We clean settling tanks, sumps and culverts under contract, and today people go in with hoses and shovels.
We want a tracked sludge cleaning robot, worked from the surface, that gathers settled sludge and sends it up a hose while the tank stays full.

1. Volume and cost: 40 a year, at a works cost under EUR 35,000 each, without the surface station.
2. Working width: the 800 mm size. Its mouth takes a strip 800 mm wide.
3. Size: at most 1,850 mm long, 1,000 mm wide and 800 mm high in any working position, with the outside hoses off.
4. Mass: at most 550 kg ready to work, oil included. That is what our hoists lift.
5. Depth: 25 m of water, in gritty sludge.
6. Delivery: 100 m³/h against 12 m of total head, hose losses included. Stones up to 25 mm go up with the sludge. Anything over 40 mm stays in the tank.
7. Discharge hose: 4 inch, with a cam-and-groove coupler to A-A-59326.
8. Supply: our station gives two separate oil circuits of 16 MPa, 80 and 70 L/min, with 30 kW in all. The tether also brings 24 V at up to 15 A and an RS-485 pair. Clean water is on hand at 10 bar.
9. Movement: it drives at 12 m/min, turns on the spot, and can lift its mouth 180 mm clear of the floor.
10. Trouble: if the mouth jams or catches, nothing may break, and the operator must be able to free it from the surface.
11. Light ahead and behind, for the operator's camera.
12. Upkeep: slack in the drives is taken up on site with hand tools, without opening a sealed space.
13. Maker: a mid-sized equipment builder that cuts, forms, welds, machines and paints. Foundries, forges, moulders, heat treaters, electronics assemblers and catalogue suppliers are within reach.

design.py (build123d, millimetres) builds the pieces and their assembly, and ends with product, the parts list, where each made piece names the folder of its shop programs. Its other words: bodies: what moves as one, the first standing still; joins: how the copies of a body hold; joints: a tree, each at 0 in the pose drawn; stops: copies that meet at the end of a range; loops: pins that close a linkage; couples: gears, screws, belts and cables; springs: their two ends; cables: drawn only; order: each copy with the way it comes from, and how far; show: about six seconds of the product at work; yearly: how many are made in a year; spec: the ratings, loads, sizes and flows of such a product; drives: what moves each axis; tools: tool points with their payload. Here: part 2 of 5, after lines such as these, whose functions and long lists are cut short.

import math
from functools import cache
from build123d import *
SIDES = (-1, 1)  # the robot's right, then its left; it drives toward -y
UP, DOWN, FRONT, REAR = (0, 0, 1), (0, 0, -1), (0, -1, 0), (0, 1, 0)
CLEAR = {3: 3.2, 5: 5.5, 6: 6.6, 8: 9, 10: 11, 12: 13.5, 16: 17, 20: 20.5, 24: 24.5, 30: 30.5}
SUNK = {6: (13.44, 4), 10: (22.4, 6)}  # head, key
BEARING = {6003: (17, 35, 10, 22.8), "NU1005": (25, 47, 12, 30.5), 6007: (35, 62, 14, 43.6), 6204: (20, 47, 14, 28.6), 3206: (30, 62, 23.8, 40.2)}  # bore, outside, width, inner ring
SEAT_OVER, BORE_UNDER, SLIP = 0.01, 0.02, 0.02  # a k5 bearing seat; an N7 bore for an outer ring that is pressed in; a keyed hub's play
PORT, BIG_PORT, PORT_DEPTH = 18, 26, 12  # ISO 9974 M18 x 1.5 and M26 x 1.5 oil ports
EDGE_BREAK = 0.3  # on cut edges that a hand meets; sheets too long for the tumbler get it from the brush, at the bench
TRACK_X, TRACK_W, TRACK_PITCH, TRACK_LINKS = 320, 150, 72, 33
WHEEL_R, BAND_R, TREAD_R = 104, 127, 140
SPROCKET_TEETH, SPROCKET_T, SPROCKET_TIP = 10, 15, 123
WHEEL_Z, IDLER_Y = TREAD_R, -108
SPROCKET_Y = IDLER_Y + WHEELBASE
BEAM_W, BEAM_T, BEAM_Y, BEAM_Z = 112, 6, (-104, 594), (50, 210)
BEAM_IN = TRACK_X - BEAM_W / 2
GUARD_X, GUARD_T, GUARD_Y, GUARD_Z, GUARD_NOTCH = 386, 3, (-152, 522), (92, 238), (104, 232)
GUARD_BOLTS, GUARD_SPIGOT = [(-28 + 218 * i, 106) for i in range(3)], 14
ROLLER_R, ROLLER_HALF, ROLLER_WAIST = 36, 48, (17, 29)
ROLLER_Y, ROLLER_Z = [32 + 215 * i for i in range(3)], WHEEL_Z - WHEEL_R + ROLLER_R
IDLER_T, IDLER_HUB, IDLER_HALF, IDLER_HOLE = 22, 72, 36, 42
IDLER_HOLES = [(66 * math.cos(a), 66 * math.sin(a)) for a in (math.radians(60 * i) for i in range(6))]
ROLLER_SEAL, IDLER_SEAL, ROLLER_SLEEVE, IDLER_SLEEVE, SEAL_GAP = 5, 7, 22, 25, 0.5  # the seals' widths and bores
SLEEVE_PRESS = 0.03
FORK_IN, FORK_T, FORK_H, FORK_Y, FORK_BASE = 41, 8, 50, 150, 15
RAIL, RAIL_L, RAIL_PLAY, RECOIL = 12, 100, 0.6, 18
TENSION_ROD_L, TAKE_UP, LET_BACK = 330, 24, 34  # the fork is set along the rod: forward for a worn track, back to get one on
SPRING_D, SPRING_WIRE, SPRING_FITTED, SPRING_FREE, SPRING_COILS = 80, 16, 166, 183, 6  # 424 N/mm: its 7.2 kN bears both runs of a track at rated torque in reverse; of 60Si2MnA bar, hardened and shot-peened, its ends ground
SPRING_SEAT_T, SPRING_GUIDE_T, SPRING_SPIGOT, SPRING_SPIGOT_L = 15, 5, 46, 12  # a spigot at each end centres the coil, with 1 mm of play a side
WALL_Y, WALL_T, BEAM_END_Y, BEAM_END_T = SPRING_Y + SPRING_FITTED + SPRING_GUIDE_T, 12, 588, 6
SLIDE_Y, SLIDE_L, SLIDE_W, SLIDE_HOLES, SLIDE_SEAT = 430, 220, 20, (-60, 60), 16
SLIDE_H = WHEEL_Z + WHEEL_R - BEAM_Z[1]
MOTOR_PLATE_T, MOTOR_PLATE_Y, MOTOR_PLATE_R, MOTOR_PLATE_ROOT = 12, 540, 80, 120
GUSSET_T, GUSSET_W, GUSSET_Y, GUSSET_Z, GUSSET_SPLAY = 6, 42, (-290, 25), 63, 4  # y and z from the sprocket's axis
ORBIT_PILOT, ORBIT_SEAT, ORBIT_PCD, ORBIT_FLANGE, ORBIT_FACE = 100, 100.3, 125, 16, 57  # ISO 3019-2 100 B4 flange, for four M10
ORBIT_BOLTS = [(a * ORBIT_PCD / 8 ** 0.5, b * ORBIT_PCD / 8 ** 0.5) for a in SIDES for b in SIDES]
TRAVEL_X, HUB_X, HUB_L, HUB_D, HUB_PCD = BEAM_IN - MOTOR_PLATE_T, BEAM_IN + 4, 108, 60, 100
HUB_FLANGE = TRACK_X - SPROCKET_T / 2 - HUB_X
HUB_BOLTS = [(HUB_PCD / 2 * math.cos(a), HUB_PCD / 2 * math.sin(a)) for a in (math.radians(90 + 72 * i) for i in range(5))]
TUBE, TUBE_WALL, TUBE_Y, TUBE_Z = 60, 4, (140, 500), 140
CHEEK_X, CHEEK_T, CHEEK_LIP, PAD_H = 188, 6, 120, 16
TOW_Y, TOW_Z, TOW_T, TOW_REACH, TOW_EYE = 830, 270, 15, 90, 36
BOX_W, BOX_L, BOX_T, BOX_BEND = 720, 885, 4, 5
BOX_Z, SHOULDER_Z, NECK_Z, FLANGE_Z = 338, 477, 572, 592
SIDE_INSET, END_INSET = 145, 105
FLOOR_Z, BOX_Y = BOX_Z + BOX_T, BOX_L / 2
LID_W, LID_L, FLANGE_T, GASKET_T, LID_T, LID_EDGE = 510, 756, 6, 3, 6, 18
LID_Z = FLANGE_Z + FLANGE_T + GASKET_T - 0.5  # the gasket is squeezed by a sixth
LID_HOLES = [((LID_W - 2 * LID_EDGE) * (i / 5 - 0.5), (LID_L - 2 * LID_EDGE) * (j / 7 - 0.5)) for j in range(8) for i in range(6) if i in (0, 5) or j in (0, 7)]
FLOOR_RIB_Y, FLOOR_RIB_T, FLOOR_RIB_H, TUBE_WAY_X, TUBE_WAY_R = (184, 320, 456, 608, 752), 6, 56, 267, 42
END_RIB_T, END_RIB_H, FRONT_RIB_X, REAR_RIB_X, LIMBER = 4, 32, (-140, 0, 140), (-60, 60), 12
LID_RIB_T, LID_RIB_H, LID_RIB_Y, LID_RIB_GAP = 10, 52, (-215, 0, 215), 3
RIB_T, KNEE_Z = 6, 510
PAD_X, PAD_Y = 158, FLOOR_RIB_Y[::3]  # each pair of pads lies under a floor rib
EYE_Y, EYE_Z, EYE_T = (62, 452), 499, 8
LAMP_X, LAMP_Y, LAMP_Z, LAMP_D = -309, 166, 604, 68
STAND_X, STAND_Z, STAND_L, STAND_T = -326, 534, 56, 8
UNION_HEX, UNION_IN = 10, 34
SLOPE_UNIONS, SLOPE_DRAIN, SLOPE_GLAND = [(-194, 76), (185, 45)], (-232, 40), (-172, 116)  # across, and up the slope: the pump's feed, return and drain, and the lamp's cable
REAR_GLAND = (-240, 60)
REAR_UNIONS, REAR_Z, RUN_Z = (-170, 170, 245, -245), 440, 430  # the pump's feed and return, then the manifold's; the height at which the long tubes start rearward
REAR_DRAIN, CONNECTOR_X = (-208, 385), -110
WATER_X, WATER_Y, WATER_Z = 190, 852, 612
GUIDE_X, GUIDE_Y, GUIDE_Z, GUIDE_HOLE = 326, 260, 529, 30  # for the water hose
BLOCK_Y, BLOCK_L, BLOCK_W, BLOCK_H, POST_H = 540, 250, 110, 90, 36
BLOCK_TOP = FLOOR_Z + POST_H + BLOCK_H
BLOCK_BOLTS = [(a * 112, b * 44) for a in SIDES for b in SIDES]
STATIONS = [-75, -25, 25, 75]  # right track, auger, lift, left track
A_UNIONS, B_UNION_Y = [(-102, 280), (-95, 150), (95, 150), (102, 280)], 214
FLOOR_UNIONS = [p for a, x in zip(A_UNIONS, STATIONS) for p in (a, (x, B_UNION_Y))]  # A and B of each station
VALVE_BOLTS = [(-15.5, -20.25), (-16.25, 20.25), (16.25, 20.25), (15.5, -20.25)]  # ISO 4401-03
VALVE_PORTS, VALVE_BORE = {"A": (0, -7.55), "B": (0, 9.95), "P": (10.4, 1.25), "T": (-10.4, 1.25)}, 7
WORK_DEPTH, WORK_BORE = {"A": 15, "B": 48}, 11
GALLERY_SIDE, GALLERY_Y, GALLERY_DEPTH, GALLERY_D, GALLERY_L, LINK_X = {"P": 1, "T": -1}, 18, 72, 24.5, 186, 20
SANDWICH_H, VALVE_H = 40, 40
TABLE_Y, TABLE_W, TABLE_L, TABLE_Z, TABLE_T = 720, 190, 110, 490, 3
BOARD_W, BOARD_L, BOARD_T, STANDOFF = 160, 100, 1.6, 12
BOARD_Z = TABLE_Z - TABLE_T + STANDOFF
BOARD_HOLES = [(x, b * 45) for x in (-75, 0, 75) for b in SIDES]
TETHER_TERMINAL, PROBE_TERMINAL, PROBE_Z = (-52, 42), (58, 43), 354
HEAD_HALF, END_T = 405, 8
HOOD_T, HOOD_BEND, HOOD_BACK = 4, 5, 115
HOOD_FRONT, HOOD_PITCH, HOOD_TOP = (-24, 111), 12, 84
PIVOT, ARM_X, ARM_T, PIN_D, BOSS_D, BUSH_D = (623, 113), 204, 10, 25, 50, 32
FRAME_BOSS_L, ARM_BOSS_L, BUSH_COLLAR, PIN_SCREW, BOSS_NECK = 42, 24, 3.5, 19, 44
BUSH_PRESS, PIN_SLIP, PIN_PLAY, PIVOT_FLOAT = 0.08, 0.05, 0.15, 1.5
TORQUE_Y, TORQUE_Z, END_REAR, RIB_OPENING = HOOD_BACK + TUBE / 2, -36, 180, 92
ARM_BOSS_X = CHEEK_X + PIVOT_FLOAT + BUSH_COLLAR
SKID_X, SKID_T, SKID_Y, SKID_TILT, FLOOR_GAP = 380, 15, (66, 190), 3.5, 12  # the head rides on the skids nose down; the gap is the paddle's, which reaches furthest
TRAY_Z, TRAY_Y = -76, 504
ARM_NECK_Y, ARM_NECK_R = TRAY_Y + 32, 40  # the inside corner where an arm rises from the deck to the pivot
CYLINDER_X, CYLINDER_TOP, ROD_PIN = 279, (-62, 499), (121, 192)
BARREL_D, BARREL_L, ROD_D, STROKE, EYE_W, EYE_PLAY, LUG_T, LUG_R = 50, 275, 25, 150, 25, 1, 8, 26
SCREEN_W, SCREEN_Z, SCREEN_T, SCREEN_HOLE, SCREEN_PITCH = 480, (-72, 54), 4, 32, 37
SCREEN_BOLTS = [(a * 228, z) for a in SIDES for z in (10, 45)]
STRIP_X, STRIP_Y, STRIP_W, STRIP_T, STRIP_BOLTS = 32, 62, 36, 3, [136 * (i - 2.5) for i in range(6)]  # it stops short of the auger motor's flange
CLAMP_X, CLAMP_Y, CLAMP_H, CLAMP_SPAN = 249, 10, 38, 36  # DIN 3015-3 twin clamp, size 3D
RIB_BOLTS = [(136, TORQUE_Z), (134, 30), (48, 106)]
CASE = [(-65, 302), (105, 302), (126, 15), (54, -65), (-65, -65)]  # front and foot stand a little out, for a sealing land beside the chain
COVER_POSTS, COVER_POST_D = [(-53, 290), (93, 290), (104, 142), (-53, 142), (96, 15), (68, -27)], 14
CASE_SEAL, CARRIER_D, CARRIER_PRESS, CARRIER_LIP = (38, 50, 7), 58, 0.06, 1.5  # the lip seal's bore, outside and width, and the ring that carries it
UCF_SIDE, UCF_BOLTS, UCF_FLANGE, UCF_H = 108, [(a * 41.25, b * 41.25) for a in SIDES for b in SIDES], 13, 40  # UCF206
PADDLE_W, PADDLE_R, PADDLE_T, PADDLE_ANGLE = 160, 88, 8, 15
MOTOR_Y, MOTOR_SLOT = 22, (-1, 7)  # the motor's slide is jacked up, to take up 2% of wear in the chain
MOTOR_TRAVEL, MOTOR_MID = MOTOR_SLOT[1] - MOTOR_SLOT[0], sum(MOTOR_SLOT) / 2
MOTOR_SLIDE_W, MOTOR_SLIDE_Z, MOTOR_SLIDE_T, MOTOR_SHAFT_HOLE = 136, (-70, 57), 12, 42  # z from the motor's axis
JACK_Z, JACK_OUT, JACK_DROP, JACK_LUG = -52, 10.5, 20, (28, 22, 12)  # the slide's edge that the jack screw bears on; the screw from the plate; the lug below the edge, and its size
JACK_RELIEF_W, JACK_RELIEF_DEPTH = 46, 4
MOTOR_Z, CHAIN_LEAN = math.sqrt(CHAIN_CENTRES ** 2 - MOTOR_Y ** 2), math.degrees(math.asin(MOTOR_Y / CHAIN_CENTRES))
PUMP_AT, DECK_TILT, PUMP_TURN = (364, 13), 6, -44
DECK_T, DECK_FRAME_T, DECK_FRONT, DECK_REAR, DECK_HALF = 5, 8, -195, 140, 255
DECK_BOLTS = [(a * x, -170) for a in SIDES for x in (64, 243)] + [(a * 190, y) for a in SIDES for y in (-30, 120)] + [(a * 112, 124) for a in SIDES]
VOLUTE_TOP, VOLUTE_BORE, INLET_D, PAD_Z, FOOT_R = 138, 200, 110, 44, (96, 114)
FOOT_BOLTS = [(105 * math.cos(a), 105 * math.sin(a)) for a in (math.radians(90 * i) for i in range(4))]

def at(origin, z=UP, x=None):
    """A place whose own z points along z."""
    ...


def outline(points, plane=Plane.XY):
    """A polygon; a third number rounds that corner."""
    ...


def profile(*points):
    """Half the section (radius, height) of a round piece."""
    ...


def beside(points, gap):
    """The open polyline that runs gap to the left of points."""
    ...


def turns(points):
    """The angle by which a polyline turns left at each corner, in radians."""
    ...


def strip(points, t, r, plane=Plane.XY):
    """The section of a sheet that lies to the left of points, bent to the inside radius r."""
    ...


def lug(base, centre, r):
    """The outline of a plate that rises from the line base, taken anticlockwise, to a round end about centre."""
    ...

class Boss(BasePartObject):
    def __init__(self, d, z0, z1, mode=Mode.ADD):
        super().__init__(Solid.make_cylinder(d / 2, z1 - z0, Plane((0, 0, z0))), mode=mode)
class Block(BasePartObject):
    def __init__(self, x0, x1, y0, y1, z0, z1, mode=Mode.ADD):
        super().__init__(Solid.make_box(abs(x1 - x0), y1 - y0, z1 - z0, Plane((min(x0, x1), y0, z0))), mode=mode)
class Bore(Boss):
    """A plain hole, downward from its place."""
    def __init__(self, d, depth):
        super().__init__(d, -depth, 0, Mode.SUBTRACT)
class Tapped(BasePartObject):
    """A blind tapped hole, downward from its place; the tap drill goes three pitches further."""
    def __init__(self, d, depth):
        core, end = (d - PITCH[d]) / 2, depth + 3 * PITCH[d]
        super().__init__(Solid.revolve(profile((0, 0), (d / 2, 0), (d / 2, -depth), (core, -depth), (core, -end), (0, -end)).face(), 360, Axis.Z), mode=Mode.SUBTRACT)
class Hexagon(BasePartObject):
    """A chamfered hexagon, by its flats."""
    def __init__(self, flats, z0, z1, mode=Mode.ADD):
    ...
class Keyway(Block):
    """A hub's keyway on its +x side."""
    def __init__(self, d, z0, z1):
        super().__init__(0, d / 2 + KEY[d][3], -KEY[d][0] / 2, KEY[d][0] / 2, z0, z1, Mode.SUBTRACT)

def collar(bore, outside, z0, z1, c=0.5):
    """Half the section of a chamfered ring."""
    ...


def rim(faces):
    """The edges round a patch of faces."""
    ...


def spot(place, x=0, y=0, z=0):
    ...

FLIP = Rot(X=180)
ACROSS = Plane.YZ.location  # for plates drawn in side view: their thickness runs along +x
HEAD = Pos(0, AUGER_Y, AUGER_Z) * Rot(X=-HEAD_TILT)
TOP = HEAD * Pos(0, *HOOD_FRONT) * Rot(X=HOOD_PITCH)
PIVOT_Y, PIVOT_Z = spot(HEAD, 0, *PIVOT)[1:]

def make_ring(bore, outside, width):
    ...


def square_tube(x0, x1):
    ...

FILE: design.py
@cache
def make_left_cheek(edge=EDGE_BREAK):
    """It sits over the cross tubes, and carries the enclosure, the head's pivot and the tow tube."""
    top, low, seat, gap = BOX_Z - PAD_H, TUBE_Z - 20, TUBE_Z + TUBE / 2, TUBE / 2 + 0.2
    saddles = [p for y in TUBE_Y for p in ((y - gap, low), (y - gap, seat), (y + gap, seat), (y + gap, low))]
    side = [(130, top), (130, top - 30), (PIVOT_Y - 38, PIVOT_Z + 38, 30), (PIVOT_Y - 38, PIVOT_Z - 30, 30), (85, low, 8), *saddles, (560, low, 8), (610, TOW_Z - 40, 30), (TOW_Y + 40, TOW_Z - 40, 10), (TOW_Y + 40, top)]
    with BuildPart() as part:
        extrude(strip([(CHEEK_X, low), (CHEEK_X, top), (CHEEK_LIP, top)], CHEEK_T, 8, Plane.XZ), -BOX_L)
        extrude(outline(side, Plane.YZ), CHEEK_X, mode=Mode.INTERSECT)
        if edge:
            fold = part.faces().filter_by(GeomType.CYLINDER).filter_by(lambda f: f.axis_of_rotation.is_parallel(Axis.Y))
            lip = part.faces().filter_by(Axis.Z).sort_by(Axis.Z)[-2:]
            chamfer(rim([*part.faces().filter_by(Axis.X).sort_by(Axis.X)[-2:], *fold, *lip]), edge)
        extrude(outline([(215, 165, 25), (425, 165, 25), (425, 268, 25), (215, 268, 25)], Plane.YZ.offset(CHEEK_X)), -CHEEK_T, mode=Mode.SUBTRACT)
        with Locations(at((CHEEK_X, PIVOT_Y, PIVOT_Z), (1, 0, 0))):
            Bore(BOSS_NECK + 0.3, CHEEK_T)
        with Locations(*[(PAD_X, y, top) for y in PAD_Y]):
            Bore(CLEAR[10], CHEEK_T)
    return part.part


@cache
def make_right_cheek(edge=EDGE_BREAK):
    with BuildPart() as part:
        add(mirror(make_left_cheek(edge), Plane.YZ, mode=Mode.PRIVATE))
    return part.part


@cache
def make_tow_tube():
    return square_tube(CHEEK_T - CHEEK_X, CHEEK_X - CHEEK_T)


@cache
def make_tow_plate():
    """It is threaded on the tow tube, and welded all round. The recovery rope and the tether's strain relief shackle to it."""
    half = TUBE / 2 + 16
    with BuildPart() as part:
        extrude(lug([(half, half), (-half, half), (-half, -half), (half, -half)], (TOW_REACH, 0), TOW_EYE), TOW_T, dir=UP)
        with BuildSketch():
            RectangleRounded(TUBE + 0.1, TUBE + 0.1, 2 * TUBE_WALL)
            with Locations((TOW_REACH, 0)):
                Circle(TOW_EYE / 2)
        extrude(amount=TOW_T, mode=Mode.SUBTRACT)
    return part.part


@cache
def make_frame_boss(bore=PIN_D):
    """The two are reamed in line once the frame is welded."""
    with BuildPart() as part:
        revolve(collar(bore - 1, BOSS_D, 0, FRAME_BOSS_L), Axis.Z)
        Hole(bore / 2)
        add(make_ring(BOSS_NECK, BOSS_D, CHEEK_T), mode=Mode.SUBTRACT)
        with Locations(*[(a * PIN_SCREW, 0, FRAME_BOSS_L) for a in SIDES]):
            Tapped(6, 13)
    return part.part


GREASE_Z = -FRAME_BOSS_L - PIVOT_FLOAT - BUSH_COLLAR - ARM_BOSS_L / 2
PIN_R, PIN_SEAT_R, PIN_END = (PIN_D - PIN_PLAY) / 2, (PIN_D - PIN_SLIP) / 2, GREASE_Z - ARM_BOSS_L / 2 - PIVOT_FLOAT
PIN_SECTION = [(0, PIN_END), (PIN_R - 1, PIN_END), (PIN_R, PIN_END + 2), (PIN_R, -FRAME_BOSS_L), (PIN_SEAT_R, 1 - FRAME_BOSS_L), (PIN_SEAT_R, 0), (BOSS_D / 2, 0), (BOSS_D / 2, 5.5), (BOSS_D / 2 - 0.5, 6), (0, 6)]


@cache
def make_pivot_pin():
    """Grease goes from the nipple in its head to the middle of the bush."""
    with BuildPart() as part:
        revolve(profile(*PIN_SECTION), Axis.Z)
        with Locations(*[(a * PIN_SCREW, 0) for a in SIDES]):
            Hole(CLEAR[6] / 2)
        with Locations((0, 0, 6)):
            Tapped(8, 8)
            Bore(6.8, 8 - GREASE_Z)
        with Locations(at((0, PIN_R, GREASE_Z), REAR)):
            Bore(3, PIN_R)
    return part.part


def wheel_bore(number, half, seal, clear):
    """The inside of a wheel, from +z down: a seat for a seal and a bearing at each end."""
    r, step = (BEARING[number][1] - BORE_UNDER) / 2, half - seal - SEAL_GAP - BEARING[number][2]
    upper = [(r + 0.5, half), (r, half - 1), (r, step), (clear / 2, step)]
    return upper + [(x, -z) for x, z in upper[::-1]]


@cache
def make_roller():
    (r, z), half = ROLLER_WAIST, ROLLER_HALF
    rim = [(r, z), (ROLLER_R, z), (ROLLER_R, half - 1), (ROLLER_R - 1, half)]
    with BuildPart() as part:
        revolve(profile(*[(x, -h) for x, h in rim[::-1]], *rim, *wheel_bore(6003, half, ROLLER_SEAL, 25)), Axis.Z)
    return part.part


@cache
def make_idler():
    hub, t = IDLER_HUB / 2, IDLER_T / 2
    rim = [(WHEEL_R, t - 2), (WHEEL_R - 2, t), (hub + 4, t), (hub, t + 4), (hub, IDLER_HALF - 1), (hub - 1, IDLER_HALF)]
    with BuildPart() as part:
        revolve(profile(*[(x, -h) for x, h in rim[::-1]], *rim, *wheel_bore(6204, IDLER_HALF, IDLER_SEAL, 38)), Axis.Z)
        with Locations(*IDLER_HOLES):
            Hole(IDLER_HOLE / 2)
    return part.part


def axle(number, half, step, shoulder):
    r = (BEARING[number][0] + SEAT_OVER) / 2
    upper = [(shoulder / 2, step), (r, step), (r, half - 1), (r - 0.5, half), (0, half)]
    with BuildPart() as part:
        revolve(profile(*[(x, -z) for x, z in upper[::-1]], *upper), Axis.Z)
        with Locations(Pos(0, 0, half), FLIP * Pos(0, 0, half)):
            Tapped(10, 22)
    return part.part


ROLLER_STEP = ROLLER_HALF - ROLLER_SEAL - SEAL_GAP - BEARING[6003][2]
IDLER_STEP = IDLER_HALF - IDLER_SEAL - SEAL_GAP - BEARING[6204][2]


@cache
def make_roller_axle():
    return axle(6003, BEAM_W / 2 - BEAM_T, ROLLER_STEP, 21)


@cache
def make_idler_axle():
    return axle(6204, FORK_IN, IDLER_STEP, 26)


def sleeve(number, outside, step, half, stock):
    """Pressed on with sealant, it holds a bearing against the axle's shoulder; the seal's lips run on it. stock is left for grinding."""
    with BuildPart() as part:
        revolve(collar(BEARING[number][0] + SEAT_OVER - SLEEVE_PRESS - 2 * stock, outside + 2 * stock, step + BEARING[number][2], half, 0.5 + stock), Axis.Z)
    return part.part


@cache
def make_roller_sleeve(stock=0):
    return sleeve(6003, ROLLER_SLEEVE, ROLLER_STEP, BEAM_W / 2 - BEAM_T, stock)


@cache
def make_idler_sleeve(stock=0):
    return sleeve(6204, IDLER_SLEEVE, IDLER_STEP, FORK_IN, stock)


@cache
def make_fork_leg():
    end, half = FORK_Y + FORK_BASE - IDLER_Y, FORK_H / 2
    with BuildPart() as part:
        extrude(outline([(-26, -half, 16), (end, -half, 3), (end, half, 3), (-26, half, 16)]), FORK_T)
        with Locations((0, 0, FORK_T)):
            CounterSinkHole(CLEAR[10] / 2, SUNK[10][0] / 2, counter_sink_angle=90)
    return part.part


@cache
def make_fork_base():
    with BuildPart() as part:
        Block(-FORK_IN, FORK_IN, -FORK_H / 2, FORK_H / 2, 0, FORK_BASE)
        Hole(CLEAR[16] / 2)
    return part.part


def spring_end(bore, t):
    """A disc that the spring bears on, with a spigot inside the coil."""
    r, spigot, top = SPRING_D / 2, SPRING_SPIGOT / 2, t + SPRING_SPIGOT_L
    with BuildPart() as part:
        revolve(profile((bore / 2, 0), (r, 0), (r, t), (spigot, t), (spigot, top - 2), (spigot - 2, top), (bore / 2, top)), Axis.Z)
    return part.part


@cache
def make_spring_seat():
    """It is locked on the rod, so the spring keeps its preload wherever the fork is set."""
    return spring_end(16, SPRING_SEAT_T)


@cache
def make_spring_guide():
    """It goes in on the rod, with the spring, which then holds it against the wall; the rod slides through it."""
    return spring_end(CLEAR[16], SPRING_GUIDE_T)


@cache
def make_tension_rod():
    with BuildPart() as part:
        revolve(profile((0, 0), (8, 0), (8, 0.6 - TENSION_ROD_L), (7.4, -TENSION_ROD_L), (0, -TENSION_ROD_L)), Axis.Z)
    return part.part


def make_recoil_spring():
    return make_ring(SPRING_D - 2 * SPRING_WIRE, SPRING_D, SPRING_FITTED)


@cache
def make_top_slide():
    half = SLIDE_L / 2
    with BuildPart() as part:
        extrude(outline([(-half, 0), (half, 0), (half, SLIDE_H - 12), (half - 34, SLIDE_H, 40), (34 - half, SLIDE_H, 40), (-half, SLIDE_H - 12)]), SLIDE_W)
        with Locations(*[at((x, SLIDE_H, SLIDE_W / 2), REAR) for x in SLIDE_HOLES]):
            Bore(CLEAR[6], SLIDE_H)
            Bore(13, SLIDE_H - SLIDE_SEAT)
    return part.part


@cache
def make_sprocket():
    with BuildPart() as part:
        with BuildSketch():
            Circle(WHEEL_R)
            with PolarLocations(0, SPROCKET_TEETH, 90):
                add(outline([(WHEEL_R - 8, -20), (WHEEL_R - 1, -20), (SPROCKET_TIP, -8, 6), (SPROCKET_TIP, 8, 6), (WHEEL_R - 1, 20), (WHEEL_R - 8, 20)]))
            Circle(HUB_D / 2 + 0.15, mode=Mode.SUBTRACT)
        extrude(amount=SPROCKET_T)
        with Locations(*HUB_BOLTS):
            Hole(CLEAR[10] / 2)
    return part.part


@cache
def make_sprocket_hub():
    r, f, flange = HUB_D / 2, HUB_FLANGE, HUB_PCD / 2 + 14
    with BuildPart() as part:
        revolve(profile((16.5, 0), (r - 1, 0), (r, 1), (r, f - 17), (r + 3, f - 14), (flange - 1, f - 14), (flange, f - 13), (flange, f - 1), (flange - 1, f), (r, f), (r, HUB_L - 1), (r - 1, HUB_L),
                        (21, HUB_L), (21, 52), (16, 52), (16, 0.5)), Axis.Z)
        Keyway(32, 0, 52)
        with Locations(*HUB_BOLTS):
            Hole(5)
    return part.part


@cache
def make_end_washer(d, outside, t):
    with BuildPart() as part:
        Boss(outside, 0, t)
        Hole(CLEAR[d] / 2)
    return part.part


def make_hub_washer():
    return make_end_washer(10, 56, 6)


def make_shaft_washer():
    return make_end_washer(8, 40, 4)


TRACKS = [Pos(s * TRACK_X, IDLER_Y, WHEEL_Z) for s in SIDES]
RAILS = [at((s * TRACK_X + a * (BEAM_W / 2 - BEAM_T - RAIL / 2), BEAM_Y[0], WHEEL_Z + b * (FORK_H / 2 + RAIL / 2 + RAIL_PLAY)), REAR) for s in SIDES for a in SIDES for b in SIDES]
SPRING_WALLS = [at((s * TRACK_X, WALL_Y + WALL_T, WHEEL_Z), FRONT) for s in SIDES]
BEAM_ENDS = [at((s * TRACK_X, BEAM_END_Y, WHEEL_Z), FRONT) for s in SIDES]
MOTOR_PLATES = [Pos(s * (BEAM_IN - MOTOR_PLATE_T / 2) - MOTOR_PLATE_T / 2, SPROCKET_Y, WHEEL_Z) * ACROSS for s in SIDES]
MOTOR_GUSSETS = [Pos(s * TRAVEL_X, SPROCKET_Y, WHEEL_Z) * Rot(X=a * GUSSET_SPLAY) * at((0, 0, a * (GUSSET_Z + GUSSET_T / 2)), (0, 0, s), REAR) for s in SIDES for a in SIDES]
FRAME_BOSSES = [at((s * CHEEK_X, PIVOT_Y, PIVOT_Z), (-s, 0, 0)) for s in SIDES]
PIVOT_PINS = [p * Pos(0, 0, FRAME_BOSS_L) for p in FRAME_BOSSES]
PIN_SCREWS = [p * Pos(a * PIN_SCREW, 0, 6) for p in PIVOT_PINS for a in SIDES]
ROLLERS = [at((s * TRACK_X, y, ROLLER_Z), (1, 0, 0)) for s in SIDES for y in ROLLER_Y]
IDLERS = [at((s * TRACK_X, IDLER_Y, WHEEL_Z), (1, 0, 0)) for s in SIDES]


def both_ends(wheels, z):
    return [w * end * Pos(0, 0, z) for w in wheels for end in (FLIP, Pos())]


def on_rod(y):
    return [at((s * TRACK_X, y, WHEEL_Z), REAR) for s in SIDES]


SLIDES = [Pos(s * TRACK_X - SLIDE_W / 2, SLIDE_Y, BEAM_Z[1]) * ACROSS for s in SIDES]
SLIDE_SCREWS = [Pos(s * TRACK_X, SLIDE_Y + y, BEAM_Z[1] + SLIDE_SEAT) for s in SIDES for y in SLIDE_HOLES]
GUARD_SCREWS = [at((s * GUARD_X, y, z), (s, 0, 0)) for s in SIDES for y, z in GUARD_BOLTS]
TRAVEL_MOTORS = [at((s * TRAVEL_X, SPROCKET_Y, WHEEL_Z), (s, 0, 0), (0, s, 0)) for s in SIDES]
TRAVEL_NUTS = [m * Pos(x, y, MOTOR_PLATE_T) for m in TRAVEL_MOTORS for x, y in ORBIT_BOLTS]
TRAVEL_BOLTS = [m * Pos(x, y, -ORBIT_FLANGE) * FLIP for m in TRAVEL_MOTORS for x, y in ORBIT_BOLTS]  # a key holds them between the gussets, while the nuts are tightened from outside
HUBS = [m * Pos(0, 0, HUB_X - TRAVEL_X) for m in TRAVEL_MOTORS]
SPROCKET_BOLTS = [h * Pos(x, y, HUB_FLANGE + SPROCKET_T) for h in HUBS for x, y in HUB_BOLTS]


def lifted(places, z):
    return [p * Pos(0, 0, z) for p in places]


# ================================================================ enclosure
def wall_line(inset):
    """The outside of a wall: how far in it lies at each height."""
    return [(0, FLOOR_Z), (0, SHOULDER_Z), (inset, NECK_Z), (inset, FLANGE_Z)]


def wall_corners(inset):
    """On the inside of a wall: its foot, the ends of its two bends, and its top."""
    line = beside(wall_line(inset), -BOX_T)
    along = lambda a, b, length: tuple(p + (q - p) * length / math.dist(a, b) for p, q in zip(a, b))
    low, high = (r * math.tan(abs(turns(line)[1]) / 2) for r in (BOX_BEND, BOX_BEND + BOX_T))
    return [line[0], along(line[1], line[0], low), along(line[1], line[2], low), along(line[2], line[1], high), along(line[2], line[3], high), line[3]]


def box_wall(inset, other, half):
    """A wall along x with y inward. Its ends meet the next wall's inside, corner to corner, and leave a groove for the weld."""
    own, theirs = wall_corners(inset), wall_corners(other)
    hip = lambda z: half - 0.2 - max(theirs[2][0], theirs[2][0] + (theirs[3][0] - theirs[2][0]) * (z - theirs[2][1]) / (theirs[3][1] - theirs[2][1]))
    slope = Plane((0, *own[2]), x_dir=(1, 0, 0), z_dir=(0, own[2][1] - own[3][1], own[3][0] - own[2][0]))
    run, foot, top, neck = math.dist(own[2], own[3]), hip(own[2][1]), hip(own[3][1]), half - other - BOX_T
    with BuildPart() as part:
        extrude(strip(wall_line(inset)[::-1], BOX_T, BOX_BEND, Plane.YZ), half - BOX_T, both=True)
        for a in SIDES:
            extrude(outline([(a * half, 0), (a * foot, 0), (a * top, run), (a * half, run)], slope.offset(-20)), 40, mode=Mode.SUBTRACT)
            with Locations(slope):
                Block(a * neck, a * half, run, run + 60, -20, 40, Mode.SUBTRACT)
            Block(a * foot, a * half, -1, 40, own[1][1], own[1][1] + 0.5, Mode.SUBTRACT)
            extrude(outline([(-1, own[1][1]), (own[1][0] + BOX_BEND, own[1][1]), spot(slope.location, z=BOX_T + 1)[1:], (-2, own[2][1])], Plane.YZ.offset(a * foot)), a * 30, mode=Mode.SUBTRACT)
    return part.part


END_SLOPE = math.degrees(math.atan2(NECK_Z - SHOULDER_Z, END_INSET))
SLOPE = Pos(0, 0, SHOULDER_Z) * Rot(X=END_SLOPE)  # on the sloping front: y up the slope, z outward
ABOUT = Pos(0, BOX_L, 0) * Rot(Z=180)  # from the front of the enclosure to its rear


@cache
def make_side_wall():
    return box_wall(SIDE_INSET, END_INSET, BOX_L / 2)


@cache
def make_front_wall():
    with BuildPart() as part:
        add(box_wall(END_INSET, SIDE_INSET, BOX_W / 2))
        with Locations(*[SLOPE * Pos(*p) for p in SLOPE_UNIONS]):
            Bore(CLEAR[30], BOX_T)
        with Locations(SLOPE * Pos(*SLOPE_DRAIN)):
            Bore(CLEAR[24], BOX_T)
        with Locations(SLOPE * Pos(*SLOPE_GLAND)):
            Bore(12.5, BOX_T)
    return part.part


@cache
def make_rear_wall():
    with BuildPart() as part:
        add(box_wall(END_INSET, SIDE_INSET, BOX_W / 2))
        with Locations(*[at((-x, 0, REAR_Z), FRONT) for x in REAR_UNIONS]):
            Bore(CLEAR[30], BOX_T)
        with Locations(*[at((-x, 0, z), FRONT) for x, z in (REAR_DRAIN, (CONNECTOR_X, REAR_Z))]):
            Bore(CLEAR[24], BOX_T)
        with Locations(SLOPE * Pos(*REAR_GLAND)):
            Bore(12.5, BOX_T)
    return part.part


@cache
def make_floor(edge=EDGE_BREAK):
    """Its lower edge is broken; the upper one lies in the walls' seam."""
    with BuildPart() as part:
        Block(-BOX_W / 2, BOX_W / 2, 0, BOX_L, 0, BOX_T)
        if edge:
            chamfer(part.edges().group_by(Axis.Z)[0], edge)
        with Locations(*FLOOR_UNIONS):
            Hole(CLEAR[24] / 2)
    return part.part


def lid_plate(t, opening):
    with BuildPart() as part:
        with BuildSketch():
            RectangleRounded(LID_W, LID_L, 5)
            if opening:
                RectangleRounded(BOX_W - 2 * (SIDE_INSET + BOX_T), BOX_L - 2 * (END_INSET + BOX_T), 5, mode=Mode.SUBTRACT)
            with Locations(*LID_HOLES):
                Circle(CLEAR[8] / 2, mode=Mode.SUBTRACT)
        extrude(amount=t)
    return part.part


@cache
def make_lid_flange():
    return lid_plate(FLANGE_T, True)


@cache
def make_lid_gasket():
    return lid_plate(GASKET_T, True)


@cache
def make_lid(edge=EDGE_BREAK):
    with BuildPart() as part:
        add(lid_plate(LID_T, False))
        if edge:
            chamfer(rim(part.faces().filter_by(Axis.Z)), edge)
    return part.part


@cache
def make_floor_rib():
    """It runs across the floor and up both side walls to the neck, and is open above, so the tubes are laid in from the hatch. A leak runs past its cut corners to the probe."""
    foot, below, above, top = [(BOX_W / 2 - x, z) for x, z in wall_corners(SIDE_INSET)[:4]]
    neck, sill = BOX_W / 2 - SIDE_INSET - BOX_T, FLOOR_Z + FLOOR_RIB_H
    left = [(foot[0] - LIMBER, FLOOR_Z), (foot[0], FLOOR_Z + LIMBER), below, above, top, (neck - 8, top[1] - 8), (neck - 8, 495, 25), (TUBE_WAY_X, 474, TUBE_WAY_R), (TUBE_WAY_X, sill, TUBE_WAY_R)]
    with BuildPart() as part:
        extrude(outline(left + [(-p[0], *p[1:]) for p in left[::-1]]), FLOOR_RIB_T)
    return part.part


def end_rib(end):
    """From the floor rib at end, along the floor, and up an end wall to the neck."""
    foot, below, above, top = wall_corners(END_INSET)[:4]
    sill, knee = FLOOR_Z + END_RIB_H, beside(wall_line(END_INSET), -BOX_T - END_RIB_H)[1]
    tip = (top[0], top[1] - END_RIB_H / math.cos(math.radians(END_SLOPE)))
    with BuildPart() as part:
        extrude(outline([(foot[0], FLOOR_Z + LIMBER), (foot[0] + LIMBER, FLOOR_Z), (end - LIMBER, FLOOR_Z), (end, FLOOR_Z + LIMBER), (end, sill), (knee[0], sill, 55), (*knee, 70), tip, top, above, below]), END_RIB_T)
    return part.part


@cache
def make_front_rib():
    return end_rib(FLOOR_RIB_Y[0] - FLOOR_RIB_T / 2)


@cache
def make_rear_rib():
    return end_rib(BOX_L - FLOOR_RIB_Y[-1] - FLOOR_RIB_T / 2)


@cache
def make_knee_rib():
    """Behind a cylinder's lugs: it takes their pull from the front wall to the floor and its first rib."""
    foot, below, above, top = wall_corners(END_INSET)[:4]
    end, reach = FLOOR_RIB_Y[0] - FLOOR_RIB_T / 2, above[0] + (top[0] - above[0]) * (KNEE_Z - above[1]) / (top[1] - above[1])
    with BuildPart() as part:
        extrude(outline([(foot[0], FLOOR_Z + LIMBER), (foot[0] + LIMBER, FLOOR_Z), (end - LIMBER, FLOOR_Z), (end, FLOOR_Z + LIMBER), (end, FLOOR_Z + FLOOR_RIB_H), (reach + 8, KNEE_Z - 8), (reach, KNEE_Z), above, below]), RIB_T)
    return part.part


@cache
def make_lid_rib():
    """It spans the hatch, and ends just short of the flange."""
    half = BOX_W / 2 - SIDE_INSET - BOX_T - LID_RIB_GAP
    with BuildPart() as part:
        extrude(outline([(-half, 0), (half, 0), (half, 18, 4), (half - 110, LID_RIB_H, 80), (110 - half, LID_RIB_H, 80), (-half, 18, 4)]), LID_RIB_T)
    return part.part


@cache
def make_lifting_eye():
    with BuildPart() as part:
        extrude(outline([(-24, 24, 22), (-24, -30), (-8, -64, 6), (8, -64, 6), (24, -30), (24, 24, 22)]), EYE_T)
        Hole(12)
    return part.part


@cache
def make_box_lug():
    rise = SHOULDER_Z + 32 * (NECK_Z - SHOULDER_Z) / END_INSET
    with BuildPart() as part:
        extrude(lug([(0, 420), (0, SHOULDER_Z), (32, rise)], CYLINDER_TOP, LUG_R), LUG_T, dir=UP)
        with Locations(CYLINDER_TOP):
            Hole(CLEAR[20] / 2)
    return part.part


def post(height, thread):
    with BuildPart() as part:
        revolve(profile((0, 0), (16, 0), (16, height - 1), (15, height), (0, height)), Axis.Z)
        with Locations((0, 0, height)):
            Bore(10, height) if thread is None else Tapped(10, thread)
    return part.part


@cache
def make_foot_pad():
    return post(PAD_H, None)


@cache
def make_manifold_post():
    return post(POST_H, 24)


STAND_IN = (STAND_Z - SHOULDER_Z) * SIDE_INSET / (NECK_Z - SHOULDER_Z) - BOX_W / 2  # where the stand's underside meets the shoulder


@cache
def make_lamp_gusset():
    width = STAND_IN - STAND_X
    slope = (NECK_Z - SHOULDER_Z) / SIDE_INSET
    with BuildPart() as part:
        extrude(outline([(0, 0), (0, -width * slope), (width - 4, -4 * slope), (width - 4, 0)]), BOX_T)
    return part.part


@cache
def make_lamp_stand():
    with BuildPart() as part:
        extrude(outline([(STAND_X - LAMP_X, -STAND_L / 2, 3), (STAND_IN - LAMP_X, -STAND_L / 2), (STAND_IN - LAMP_X, STAND_L / 2), (STAND_X - LAMP_X, STAND_L / 2, 3)]), STAND_T)
        Hole(CLEAR[8] / 2)
    return part.part


LAMP_DROP, LAMP_STUD = LAMP_Z - STAND_Z - STAND_T, 17


@cache
def make_lamp():
    """It shines along z, and stands on a stud toward -y."""
    r = LAMP_D / 2
    with BuildPart() as part:
        revolve(profile((0, 12), (r - 9, 12), (r - 9, 17), (r - 1, 17), (r, 16), (r, 0), (r - 4, -2), (r - 4, -52, 8), (0, -52)), Axis.Z)
        with Locations(*[(0, 0, -14 - 7 * i) for i in range(4)]):
            add(make_ring(LAMP_D - 14, LAMP_D, 3), mode=Mode.SUBTRACT)
        with Locations((0, 0, 17)), PolarLocations(r - 4.8, 8, 22.5):  # the bezel's screws
            Boss(5.5, 0, 1.5)
            Hexagon(2.5, 0, 1.5, Mode.SUBTRACT)
        Block(-6, 6, -r - 14, 4 - r, -10, 8)  # the lug that it tilts on, in its yoke
        Block(-11, 11, -LAMP_DROP, -r - 3, -9, 9)
        with Locations(*[at((a * 11, -r - 10, 0), (a, 0, 0)) for a in SIDES]):
            Hexagon(10, 0, 4)
        with Locations(at((0, -LAMP_DROP, 0), FRONT)):
            Boss(8, 0, LAMP_STUD)
    return part.part


@cache
def make_lamp_glass():
    with BuildPart() as part:
        Boss(LAMP_D - 18, 12, 16)
    return part.part

@cache
def make_water_bracket():
    foot = [(y, SHOULDER_Z + (BOX_L - y) * (NECK_Z - SHOULDER_Z) / END_INSET) for y in (WATER_Y - 24, WATER_Y + 22)]
    with BuildPart() as part:
        extrude(lug(foot, (WATER_Y, WATER_Z), 24), BOX_T, dir=UP)
        with Locations((WATER_Y, WATER_Z)):
            Hole(CLEAR[24] / 2)
    return part.part


@cache
def make_hose_guide():
    foot = [(x, SHOULDER_Z + (BOX_W / 2 - x) * (NECK_Z - SHOULDER_Z) / SIDE_INSET) for x in (GUIDE_X - 28, GUIDE_X + 20)]
    with BuildPart() as part:
        extrude(lug(foot, (GUIDE_X, GUIDE_Z), 23), RIB_T, dir=UP)
        with Locations((GUIDE_X, GUIDE_Z)):
            Hole(GUIDE_HOLE / 2)
    return part.part


@cache
def make_grommet():
    """It is pushed in with its tapered lip first."""
    bore, seat, half = 11, GUIDE_HOLE / 2, RIB_T / 2
    with BuildPart() as part:
        revolve(profile((bore, -half - 3), (seat - 1, -half - 3), (seat + 1.2, -half), (seat, -half), (seat, half), (seat + 3, half), (seat + 3, half + 3, 2), (bore, half + 3, 1)), Axis.Z)
    return part.part


GALLERIES = [at((a * BLOCK_L / 2, a * GALLERY_Y, -GALLERY_DEPTH), (a, 0, 0)) for a in GALLERY_SIDE.values()]


def link(x, port):
    """The slanted drilling from a station's P or T port down to its gallery: its mouth, its way and its length."""
    u, v = VALVE_PORTS[port]
    slant = Vector(GALLERY_SIDE[port] * LINK_X - u, GALLERY_SIDE[port] * GALLERY_Y - v, -GALLERY_DEPTH)
    return (x + u, v, 0), tuple(slant.normalized()), slant.length - GALLERY_D / 3


@cache
def make_manifold():
    """Its top is z = 0. The pressure gallery is drilled from its left end, the return from its right; each station's A and B come out at the front."""
    with BuildPart() as part:
        Block(-BLOCK_L / 2, BLOCK_L / 2, -BLOCK_W / 2, BLOCK_W / 2, -BLOCK_H, 0)
        with Locations(*GALLERIES):
            Tapped(BIG_PORT, PORT_DEPTH + 4)
            add(Solid.revolve(profile((0, 0), (GALLERY_D / 2, 0), (GALLERY_D / 2, -GALLERY_L), (0, -GALLERY_L - 0.3 * GALLERY_D)).face(), 360, Axis.Z), mode=Mode.SUBTRACT)
        for port, depth in WORK_DEPTH.items():
            with Locations(*[(x, VALVE_PORTS[port][1], 0) for x in STATIONS]):
                Bore(VALVE_BORE, depth)
            with Locations(*[at((x, -BLOCK_W / 2, -depth), FRONT) for x in STATIONS]):
                Tapped(PORT, PORT_DEPTH + 1)
                Bore(WORK_BORE, BLOCK_W / 2 + VALVE_PORTS[port][1] + 4)
        for mouth, along, length in (link(x, port) for x in STATIONS for port in GALLERY_SIDE):
            with Locations(at(mouth, along)):
                Boss(VALVE_BORE, -2, length, Mode.SUBTRACT)
        with Locations(*[(x + u, v, 0) for x in STATIONS for u, v in VALVE_BOLTS]):
            Tapped(5, 12)
        with Locations(*BLOCK_BOLTS):
            Hole(CLEAR[10] / 2)
    return part.part


def valve_block(height):
    with BuildPart() as part:
        with BuildSketch():
            RectangleRounded(46, 68, 3)
            with Locations(*VALVE_BOLTS):
                Circle(CLEAR[5] / 2, mode=Mode.SUBTRACT)
            with Locations(*VALVE_PORTS.values()):
                Circle(VALVE_BORE / 2, mode=Mode.SUBTRACT)
        extrude(amount=height)
    return part.part


@cache
def make_sandwich_valve():
    with BuildPart() as part:
        add(valve_block(SANDWICH_H))
        with Locations(*[at((0, a * 34, SANDWICH_H / 2), (0, a, 0)) for a in SIDES]):
            Hexagon(24, 0, 16)
    return part.part


COIL_Y, PLUG_TOP = 62, VALVE_H + 28


@cache
def make_spool_valve():
    with BuildPart() as part:
        add(valve_block(VALVE_H))
        Block(-11, 11, -30, 30, 12, VALVE_H)
        for a in SIDES:
            with Locations(at((0, a * 34, VALVE_H / 2 + 1), (0, a, 0))):
                Boss(42, 0, 54)
                Boss(26, 54, 68)
            Block(-14, 14, a * COIL_Y - 14, a * COIL_Y + 14, VALVE_H - 8, PLUG_TOP)
    return part.part


@cache
def make_board_table():
    half = TABLE_W / 2
    with BuildPart() as part:
        extrude(strip([(half, FLOOR_Z), (half, TABLE_Z), (-half, TABLE_Z), (-half, FLOOR_Z)], TABLE_T, 4, Plane.XZ), TABLE_L / 2, both=True)
        Block(-half, half, FLOOR_RIB_Y[-1] - TABLE_Y - 10, TABLE_L / 2, FLOOR_Z, FLOOR_Z + FLOOR_RIB_H + 6, Mode.SUBTRACT)  # its legs step over the last floor rib
        with Locations(*[(x, y, TABLE_Z) for x, y in BOARD_HOLES]):
            Bore(4.2, TABLE_T)
        with Locations(at((half, 0, PROBE_Z + 6), (1, 0, 0))):
            Bore(CLEAR[8], TABLE_T)
    return part.part


@cache
def make_driver_board():
    with BuildPart() as part:
        Block(-BOARD_W / 2, BOARD_W / 2, -BOARD_L / 2, BOARD_L / 2, 0, BOARD_T)
        with Locations(*BOARD_HOLES):
            Hole(CLEAR[3] / 2)
    return part.part


@cache
def make_leak_probe():
    with BuildPart() as part:
        Block(-8, 8, -16, 8, 0, 12)
        Boss(8, -14, 0)
    return part.part


@cache
def make_connector():
    with BuildPart() as part:
        revolve(profile((0, -18), (12, -18), (12, 0), (14, 0), (14, 34), (11, 34), (11, 20), (0, 20)), Axis.Z)
        Hexagon(32, 0, UNION_HEX)
    return part.part


SIDE_WALLS = [Pos(s * BOX_W / 2, BOX_Y, 0) * Rot(Z=s * 90) for s in SIDES]
FOOT_PADS = [Pos(s * PAD_X, y, BOX_Z) * FLIP for s in SIDES for y in PAD_Y]
FOOT_SCREWS = lifted(FOOT_PADS, PAD_H + CHEEK_T)
FLOOR_RIBS = [at((0, y + FLOOR_RIB_T / 2, 0), FRONT) for y in FLOOR_RIB_Y]
LID_RIBS = [at((0, BOX_Y + y - LID_RIB_T / 2, LID_Z), REAR) for y in LID_RIB_Y]
LID_BOLTS = [Pos(x, BOX_Y + y, LID_Z + LID_T) for x, y in LID_HOLES]
LID_NUTS = [Pos(x, BOX_Y + y, FLANGE_Z) * FLIP for x, y in LID_HOLES]
EYES = [Pos(s * (BOX_W + EYE_T) / 2 - EYE_T / 2, y, EYE_Z) * ACROSS for s in SIDES for y in EYE_Y]
LUG_X = [s * CYLINDER_X + a * (EYE_W + 2 * EYE_PLAY + LUG_T) / 2 - LUG_T / 2 for s in SIDES for a in SIDES]
LAMP_ENDS = [Pos(), ABOUT]
LAMP_GUSSETS = [end * at((STAND_X, LAMP_Y + a * (STAND_L - BOX_T) / 2 + BOX_T / 2, STAND_Z), FRONT) for end in LAMP_ENDS for a in SIDES]
LAMP_STANDS = [end * Pos(LAMP_X, LAMP_Y, STAND_Z) for end in LAMP_ENDS]
LAMPS = [end * at((LAMP_X, LAMP_Y, LAMP_Z), FRONT) for end in LAMP_ENDS]
LAMP_NUTS = [p * FLIP for p in LAMP_STANDS]
GLANDS = [SLOPE * Pos(*SLOPE_GLAND), ABOUT * SLOPE * Pos(*REAR_GLAND)]
WORK_UNIONS = [Pos(*p, BOX_Z) * FLIP for p in FLOOR_UNIONS]
DRAIN_UNIONS = [SLOPE * Pos(*SLOPE_DRAIN), at((REAR_DRAIN[0], BOX_L, REAR_DRAIN[1]), REAR)]
WATER_UNION = at((WATER_X, WATER_Y, WATER_Z), (1, 0, 0))
PUMP_UNIONS, TETHER_UNIONS = [SLOPE * Pos(*p) for p in SLOPE_UNIONS], [at((x, BOX_L, REAR_Z), REAR) for x in REAR_UNIONS]
UNIONS, BIG_UNIONS = [*WORK_UNIONS, *DRAIN_UNIONS, WATER_UNION], PUMP_UNIONS + TETHER_UNIONS
COUPLINGS = lifted([*TETHER_UNIONS, DRAIN_UNIONS[1]], UNION_HEX)
CONNECTOR = at((CONNECTOR_X, BOX_L, REAR_Z), REAR)
UNION_NUTS = [p * Pos(0, 0, -BOX_T) * FLIP for p in (CONNECTOR, *UNIONS)]
BIG_UNION_NUTS = [p * Pos(0, 0, -BOX_T) * FLIP for p in BIG_UNIONS]
TUBE_NUTS, BIG_TUBE_NUTS = ([p * Pos(0, 0, -UNION_IN) * FLIP for p in unions] for unions in ([*WORK_UNIONS[::2], *DRAIN_UNIONS, WATER_UNION], BIG_UNIONS))
SWIVELS = [at((x, B_UNION_Y, BOX_Z + UNION_IN), UP, REAR) for x in STATIONS]  # the B ports lie too low for a bend and a straight end above the floor
MANIFOLD = Pos(0, BLOCK_Y, BLOCK_TOP)
POSTS = [Pos(x, BLOCK_Y + y, FLOOR_Z) for x, y in BLOCK_BOLTS]
WORK_STUDS = [MANIFOLD * at((x, -BLOCK_W / 2, -depth), FRONT) for x in STATIONS for depth in WORK_DEPTH.values()]
GALLERY_STUDS = [MANIFOLD * p for p in GALLERIES]
SANDWICHES = [MANIFOLD * Pos(x, 0, 0) for x in STATIONS]
VALVES = lifted(SANDWICHES, SANDWICH_H)
VALVE_SCREWS = [v * Pos(x, y, VALVE_H) for v in VALVES for x, y in VALVE_BOLTS]
BOARD = Pos(0, TABLE_Y, BOARD_Z)
STANDOFFS = [BOARD * Pos(x, y, -STANDOFF) for x, y in BOARD_HOLES]
PROBE = at((TABLE_W / 2, TABLE_Y, PROBE_Z + 6), (1, 0, 0))


# ================================================================ head
HOOD_CREST = (HOOD_FRONT[0] + HOOD_TOP * math.cos(math.radians(HOOD_PITCH)), HOOD_FRONT[1] + HOOD_TOP * math.sin(math.radians(HOOD_PITCH)))
HOOD_KNEE = (HOOD_BACK, 60)
HOOD_LINE = [(89, -92), (HOOD_BACK, -82), HOOD_KNEE, HOOD_CREST, HOOD_FRONT]  # its outside, from the lower lip to the front edge
END_HEEL = (88, -94, 10)  # both end plates reach just below the lip
ON_TOP = HEAD.inverse() * TOP
SCREEN_Y = HOOD_BACK - HOOD_T


def on_slope(share):
    return tuple(a + (b - a) * share for a, b in zip(HOOD_CREST, HOOD_KNEE))


def under_deck(y):
    """The height of the deck frame's underside."""
    tilt = math.radians(DECK_TILT)
    return PUMP_AT[1] + (PUMP_AT[0] - y) * math.tan(tilt) - (DECK_T + DECK_FRAME_T) / math.cos(tilt)


@cache
def make_hood(edge=EDGE_BREAK):
    """The edges of its front and its lip are broken; its ends are welded."""
    with BuildPart() as part:
        extrude(strip(HOOD_LINE, HOOD_T, HOOD_BEND, Plane.YZ.offset(-HEAD_HALF)), 2 * HEAD_HALF - ARM_T)
        if edge:
            chamfer([e for p in (HOOD_LINE[0], HOOD_FRONT) for e in part.edges().sort_by_distance((0, *p))[:2]], edge)
        extrude(outline([(x, z, 6) for x, z in ((-ARM_X, -66), (ARM_X, -66), (ARM_X, 25), (-ARM_X, 25))], Plane.XZ.offset(-HOOD_BACK)), HOOD_T, mode=Mode.SUBTRACT)
        with Locations(*[at((x, HOOD_BACK, z), REAR) for x, z in SCREEN_BOLTS], *[ON_TOP * Pos(STRIP_X + x, STRIP_Y) for x in STRIP_BOLTS], *[ON_TOP * Pos(s * CLAMP_X, CLAMP_Y) for s in SIDES]):
            Bore(CLEAR[8], HOOD_T)
    return part.part


def jack_relief():
    """Room for a spanner's jaws, behind the jack screw's head and its lock nut."""
    low, high, half = MOTOR_Z + JACK_Z - JACK_DROP, MOTOR_Z + JACK_Z + MOTOR_SLOT[1], JACK_RELIEF_W / 2
    return outline([(MOTOR_Y + a * half, z, 8) for a in SIDES for z in (low, high)[::a]])


@cache
def make_right_end_plate(stock=0, edge=EDGE_BREAK):
    """It is also the back of the chain case. stock is faced off the robot's side once the case is welded."""
    with BuildPart() as part:
        extrude(outline([(*CASE[0], 9), CASE[1], CASE[2], (END_REAR, 2, 8), (END_REAR, -72, 8), END_HEEL, (44, CASE[4][1], 20), (*CASE[4], 9)]), END_T + stock)
        if edge:
            chamfer(rim(part.faces().filter_by(Axis.Z)), edge)
        Hole(CARRIER_D / 2)
        with BuildSketch():
            with Locations((MOTOR_Y, MOTOR_Z + MOTOR_MID)):
                SlotCenterToCenter(MOTOR_TRAVEL, MOTOR_SHAFT_HOLE, rotation=90)
        extrude(amount=END_T + stock, mode=Mode.SUBTRACT)
        extrude(jack_relief().moved(Pos(0, 0, END_T - JACK_RELIEF_DEPTH)), END_T, dir=UP, mode=Mode.SUBTRACT)
        with Locations(*COVER_POSTS):
            Hole(CLEAR[8] / 2)
    return part.part


@cache
def make_left_end_plate():
    with BuildPart() as part:
        extrude(outline([(-62, 104, 10), (-62, -84, 34), (60, -84, 20), END_HEEL, (152, -72, 10), (152, 52, 10), (58, 130, 10)]), END_T)
        Hole(21)
        with Locations(*UCF_BOLTS, *RIB_BOLTS):
            Hole(CLEAR[10] / 2)
    return part.part


@cache
def make_hood_rib():
    """It closes the hood's left end; the auger is drawn out through its opening."""
    with BuildPart() as part:
        extrude(outline([HOOD_FRONT, (*HOOD_CREST, HOOD_BEND + HOOD_T), (152, 52, 10), (END_REAR, 2, 8), (END_REAR, -72, 8), HOOD_LINE[0], (50, -50), (HOOD_FRONT[0], 50)]), ARM_T)
        Hole(RIB_OPENING)
        with Locations(*RIB_BOLTS):
            Hole(5)
    return part.part


@cache
def make_right_torque_tube():
    """The cylinders lift the hood by its ends; these tubes carry that torque in to the arms."""
    return square_tube(-HEAD_HALF, -ARM_X - ARM_T)


@cache
def make_left_torque_tube():
    return square_tube(ARM_X + ARM_T, HEAD_HALF - ARM_T)


@cache
def make_skid():
    """Under a torque tube and the hood's lip, with its toe ahead of the lip: it bears the cylinders' down-force, and keeps lip, flights and paddle off the floor to the end of the stroke."""
    (y0, y1), top, tilt = SKID_Y, TORQUE_Z - TUBE / 2, math.radians(SKID_TILT)
    sole = lambda y: (y, -(PADDLE_R + FLOOR_GAP) / math.cos(tilt) - y * math.tan(tilt), 10)
    with BuildPart() as part:
        extrude(outline([(HOOD_BACK, top), (*HOOD_LINE[1], HOOD_BEND + HOOD_T), HOOD_LINE[0], (y0 - 18, top - 18, 2), (y0 - 20, top - 26, 2), sole(y0), sole(y1), (y1 + 12, top - 30, 4), (y1 - 18, top)]), SKID_T)
    return part.part


@cache
def make_arm(edge=EDGE_BREAK):
    """A side of the suction box, which runs on to the pivot."""
    end = ARM_NECK_Y
    with BuildPart() as part:
        extrude(lug([(end + 22, 52), (end, under_deck(end)), (HOOD_BACK, under_deck(HOOD_BACK)), (HOOD_BACK, TRAY_Z), (end + 36, TRAY_Z), (end + 86, -14)], PIVOT, 38), ARM_T, dir=UP)
        fillet(part.edges().filter_by(Axis.Z).sort_by_distance((end, under_deck(end), 0))[0], ARM_NECK_R)
        if edge:
            chamfer(rim(part.faces().filter_by(Axis.Z)), edge)
        with Locations(PIVOT):
            Hole((BOSS_NECK + 0.3) / 2)
    return part.part


@cache
def make_arm_boss():
    with BuildPart() as part:
        revolve(collar(BUSH_D, BOSS_D, 0, ARM_BOSS_L), Axis.Z)
        with Locations((0, 0, ARM_X - ARM_BOSS_X)):
            add(make_ring(BOSS_NECK, BOSS_D, ARM_BOSS_L), mode=Mode.SUBTRACT)
    return part.part


@cache
def make_pivot_bush(bore=PIN_D):
    """The two are pressed into the welded head, and then reamed in line."""
    a, b = bore / 2, (BUSH_D + BUSH_PRESS) / 2
    with BuildPart() as part:
        revolve(profile((a, -BUSH_COLLAR), (22, -BUSH_COLLAR), (22, 0), (b, 0), (b, ARM_BOSS_L - 1.5), (b - 0.5, ARM_BOSS_L), (a, ARM_BOSS_L)), Axis.Z)
    return part.part


@cache
def make_suction_tray():
    with BuildPart() as part:
        extrude(strip([(HOOD_BACK, TRAY_Z), (TRAY_Y, TRAY_Z), (TRAY_Y, under_deck(TRAY_Y - HOOD_T / 2))], HOOD_T, HOOD_BEND, Plane.YZ), ARM_X, both=True)
    return part.part


def deck_outline(front):
    right = [(DECK_HALF, front, 4), (DECK_HALF, -135, 20), (ARM_X + ARM_T, -95, 20), (ARM_X + ARM_T, DECK_REAR, 4)]
    return outline(right + [(-x, y, r) for x, y, r in right[::-1]])


@cache
def make_deck_frame(edge=EDGE_BREAK):
    tilt = math.radians(DECK_TILT)
    front = (HOOD_BACK - PUMP_AT[0] + (DECK_T + DECK_FRAME_T) * math.sin(tilt)) / math.cos(tilt)
    with BuildPart() as part:
        extrude(deck_outline(front), DECK_FRAME_T)
        if edge:
            chamfer(rim(part.faces().filter_by(Axis.Z)), edge)
        extrude(outline([(x, y, 20) for x, y in ((-174, -158), (174, -158), (174, 106), (-174, 106))]), DECK_FRAME_T, mode=Mode.SUBTRACT)
        with Locations(*DECK_BOLTS):
            Hole(4)
    return part.part


@cache
def make_pump_deck(edge=EDGE_BREAK):
    with BuildPart() as part:
        extrude(deck_outline(DECK_FRONT), DECK_T)
        if edge:
            chamfer(rim(part.faces().filter_by(Axis.Z)), edge)
        Hole(FOOT_R[0] - 8)
        with Locations(*DECK_BOLTS, *[Rot(Z=PUMP_TURN) * Pos(*p) for p in FOOT_BOLTS]):
            Hole(CLEAR[8] / 2)
    return part.part


@cache
def make_head_lug():
    with BuildPart() as part:
        extrude(lug([on_slope(0.06), on_slope(0.94)], ROD_PIN, LUG_R), LUG_T, dir=UP)
        with Locations(ROD_PIN):
            Hole(CLEAR[20] / 2)
    return part.part


@cache
def make_screen():
    rows = [(SCREEN_PITCH * (i - (count - 1) / 2), z) for count, z in ((10, -51), (11, -19), (10, 13)) for i in range(count)]
    with BuildPart() as part:
        with BuildSketch():
            with Locations((0, sum(SCREEN_Z) / 2)):
                RectangleRounded(SCREEN_W, SCREEN_Z[1] - SCREEN_Z[0], 5)
            with Locations(*rows):
                Circle(SCREEN_HOLE / 2, mode=Mode.SUBTRACT)
            with Locations(*SCREEN_BOLTS):
                Circle(CLEAR[8] / 2, mode=Mode.SUBTRACT)
        extrude(amount=SCREEN_T)
    return part.part


@cache
def make_deck_strip(edge=EDGE_BREAK):
    with BuildPart() as part:
        with BuildSketch():
            RectangleRounded(2 * HEAD_HALF - 70, STRIP_W, 3)
            with Locations(*[(x, 0) for x in STRIP_BOLTS]):
                Circle(CLEAR[8] / 2, mode=Mode.SUBTRACT)
        extrude(amount=STRIP_T)
        if edge:
            chamfer(rim(part.faces().filter_by(Axis.Z)), edge)
    return part.part
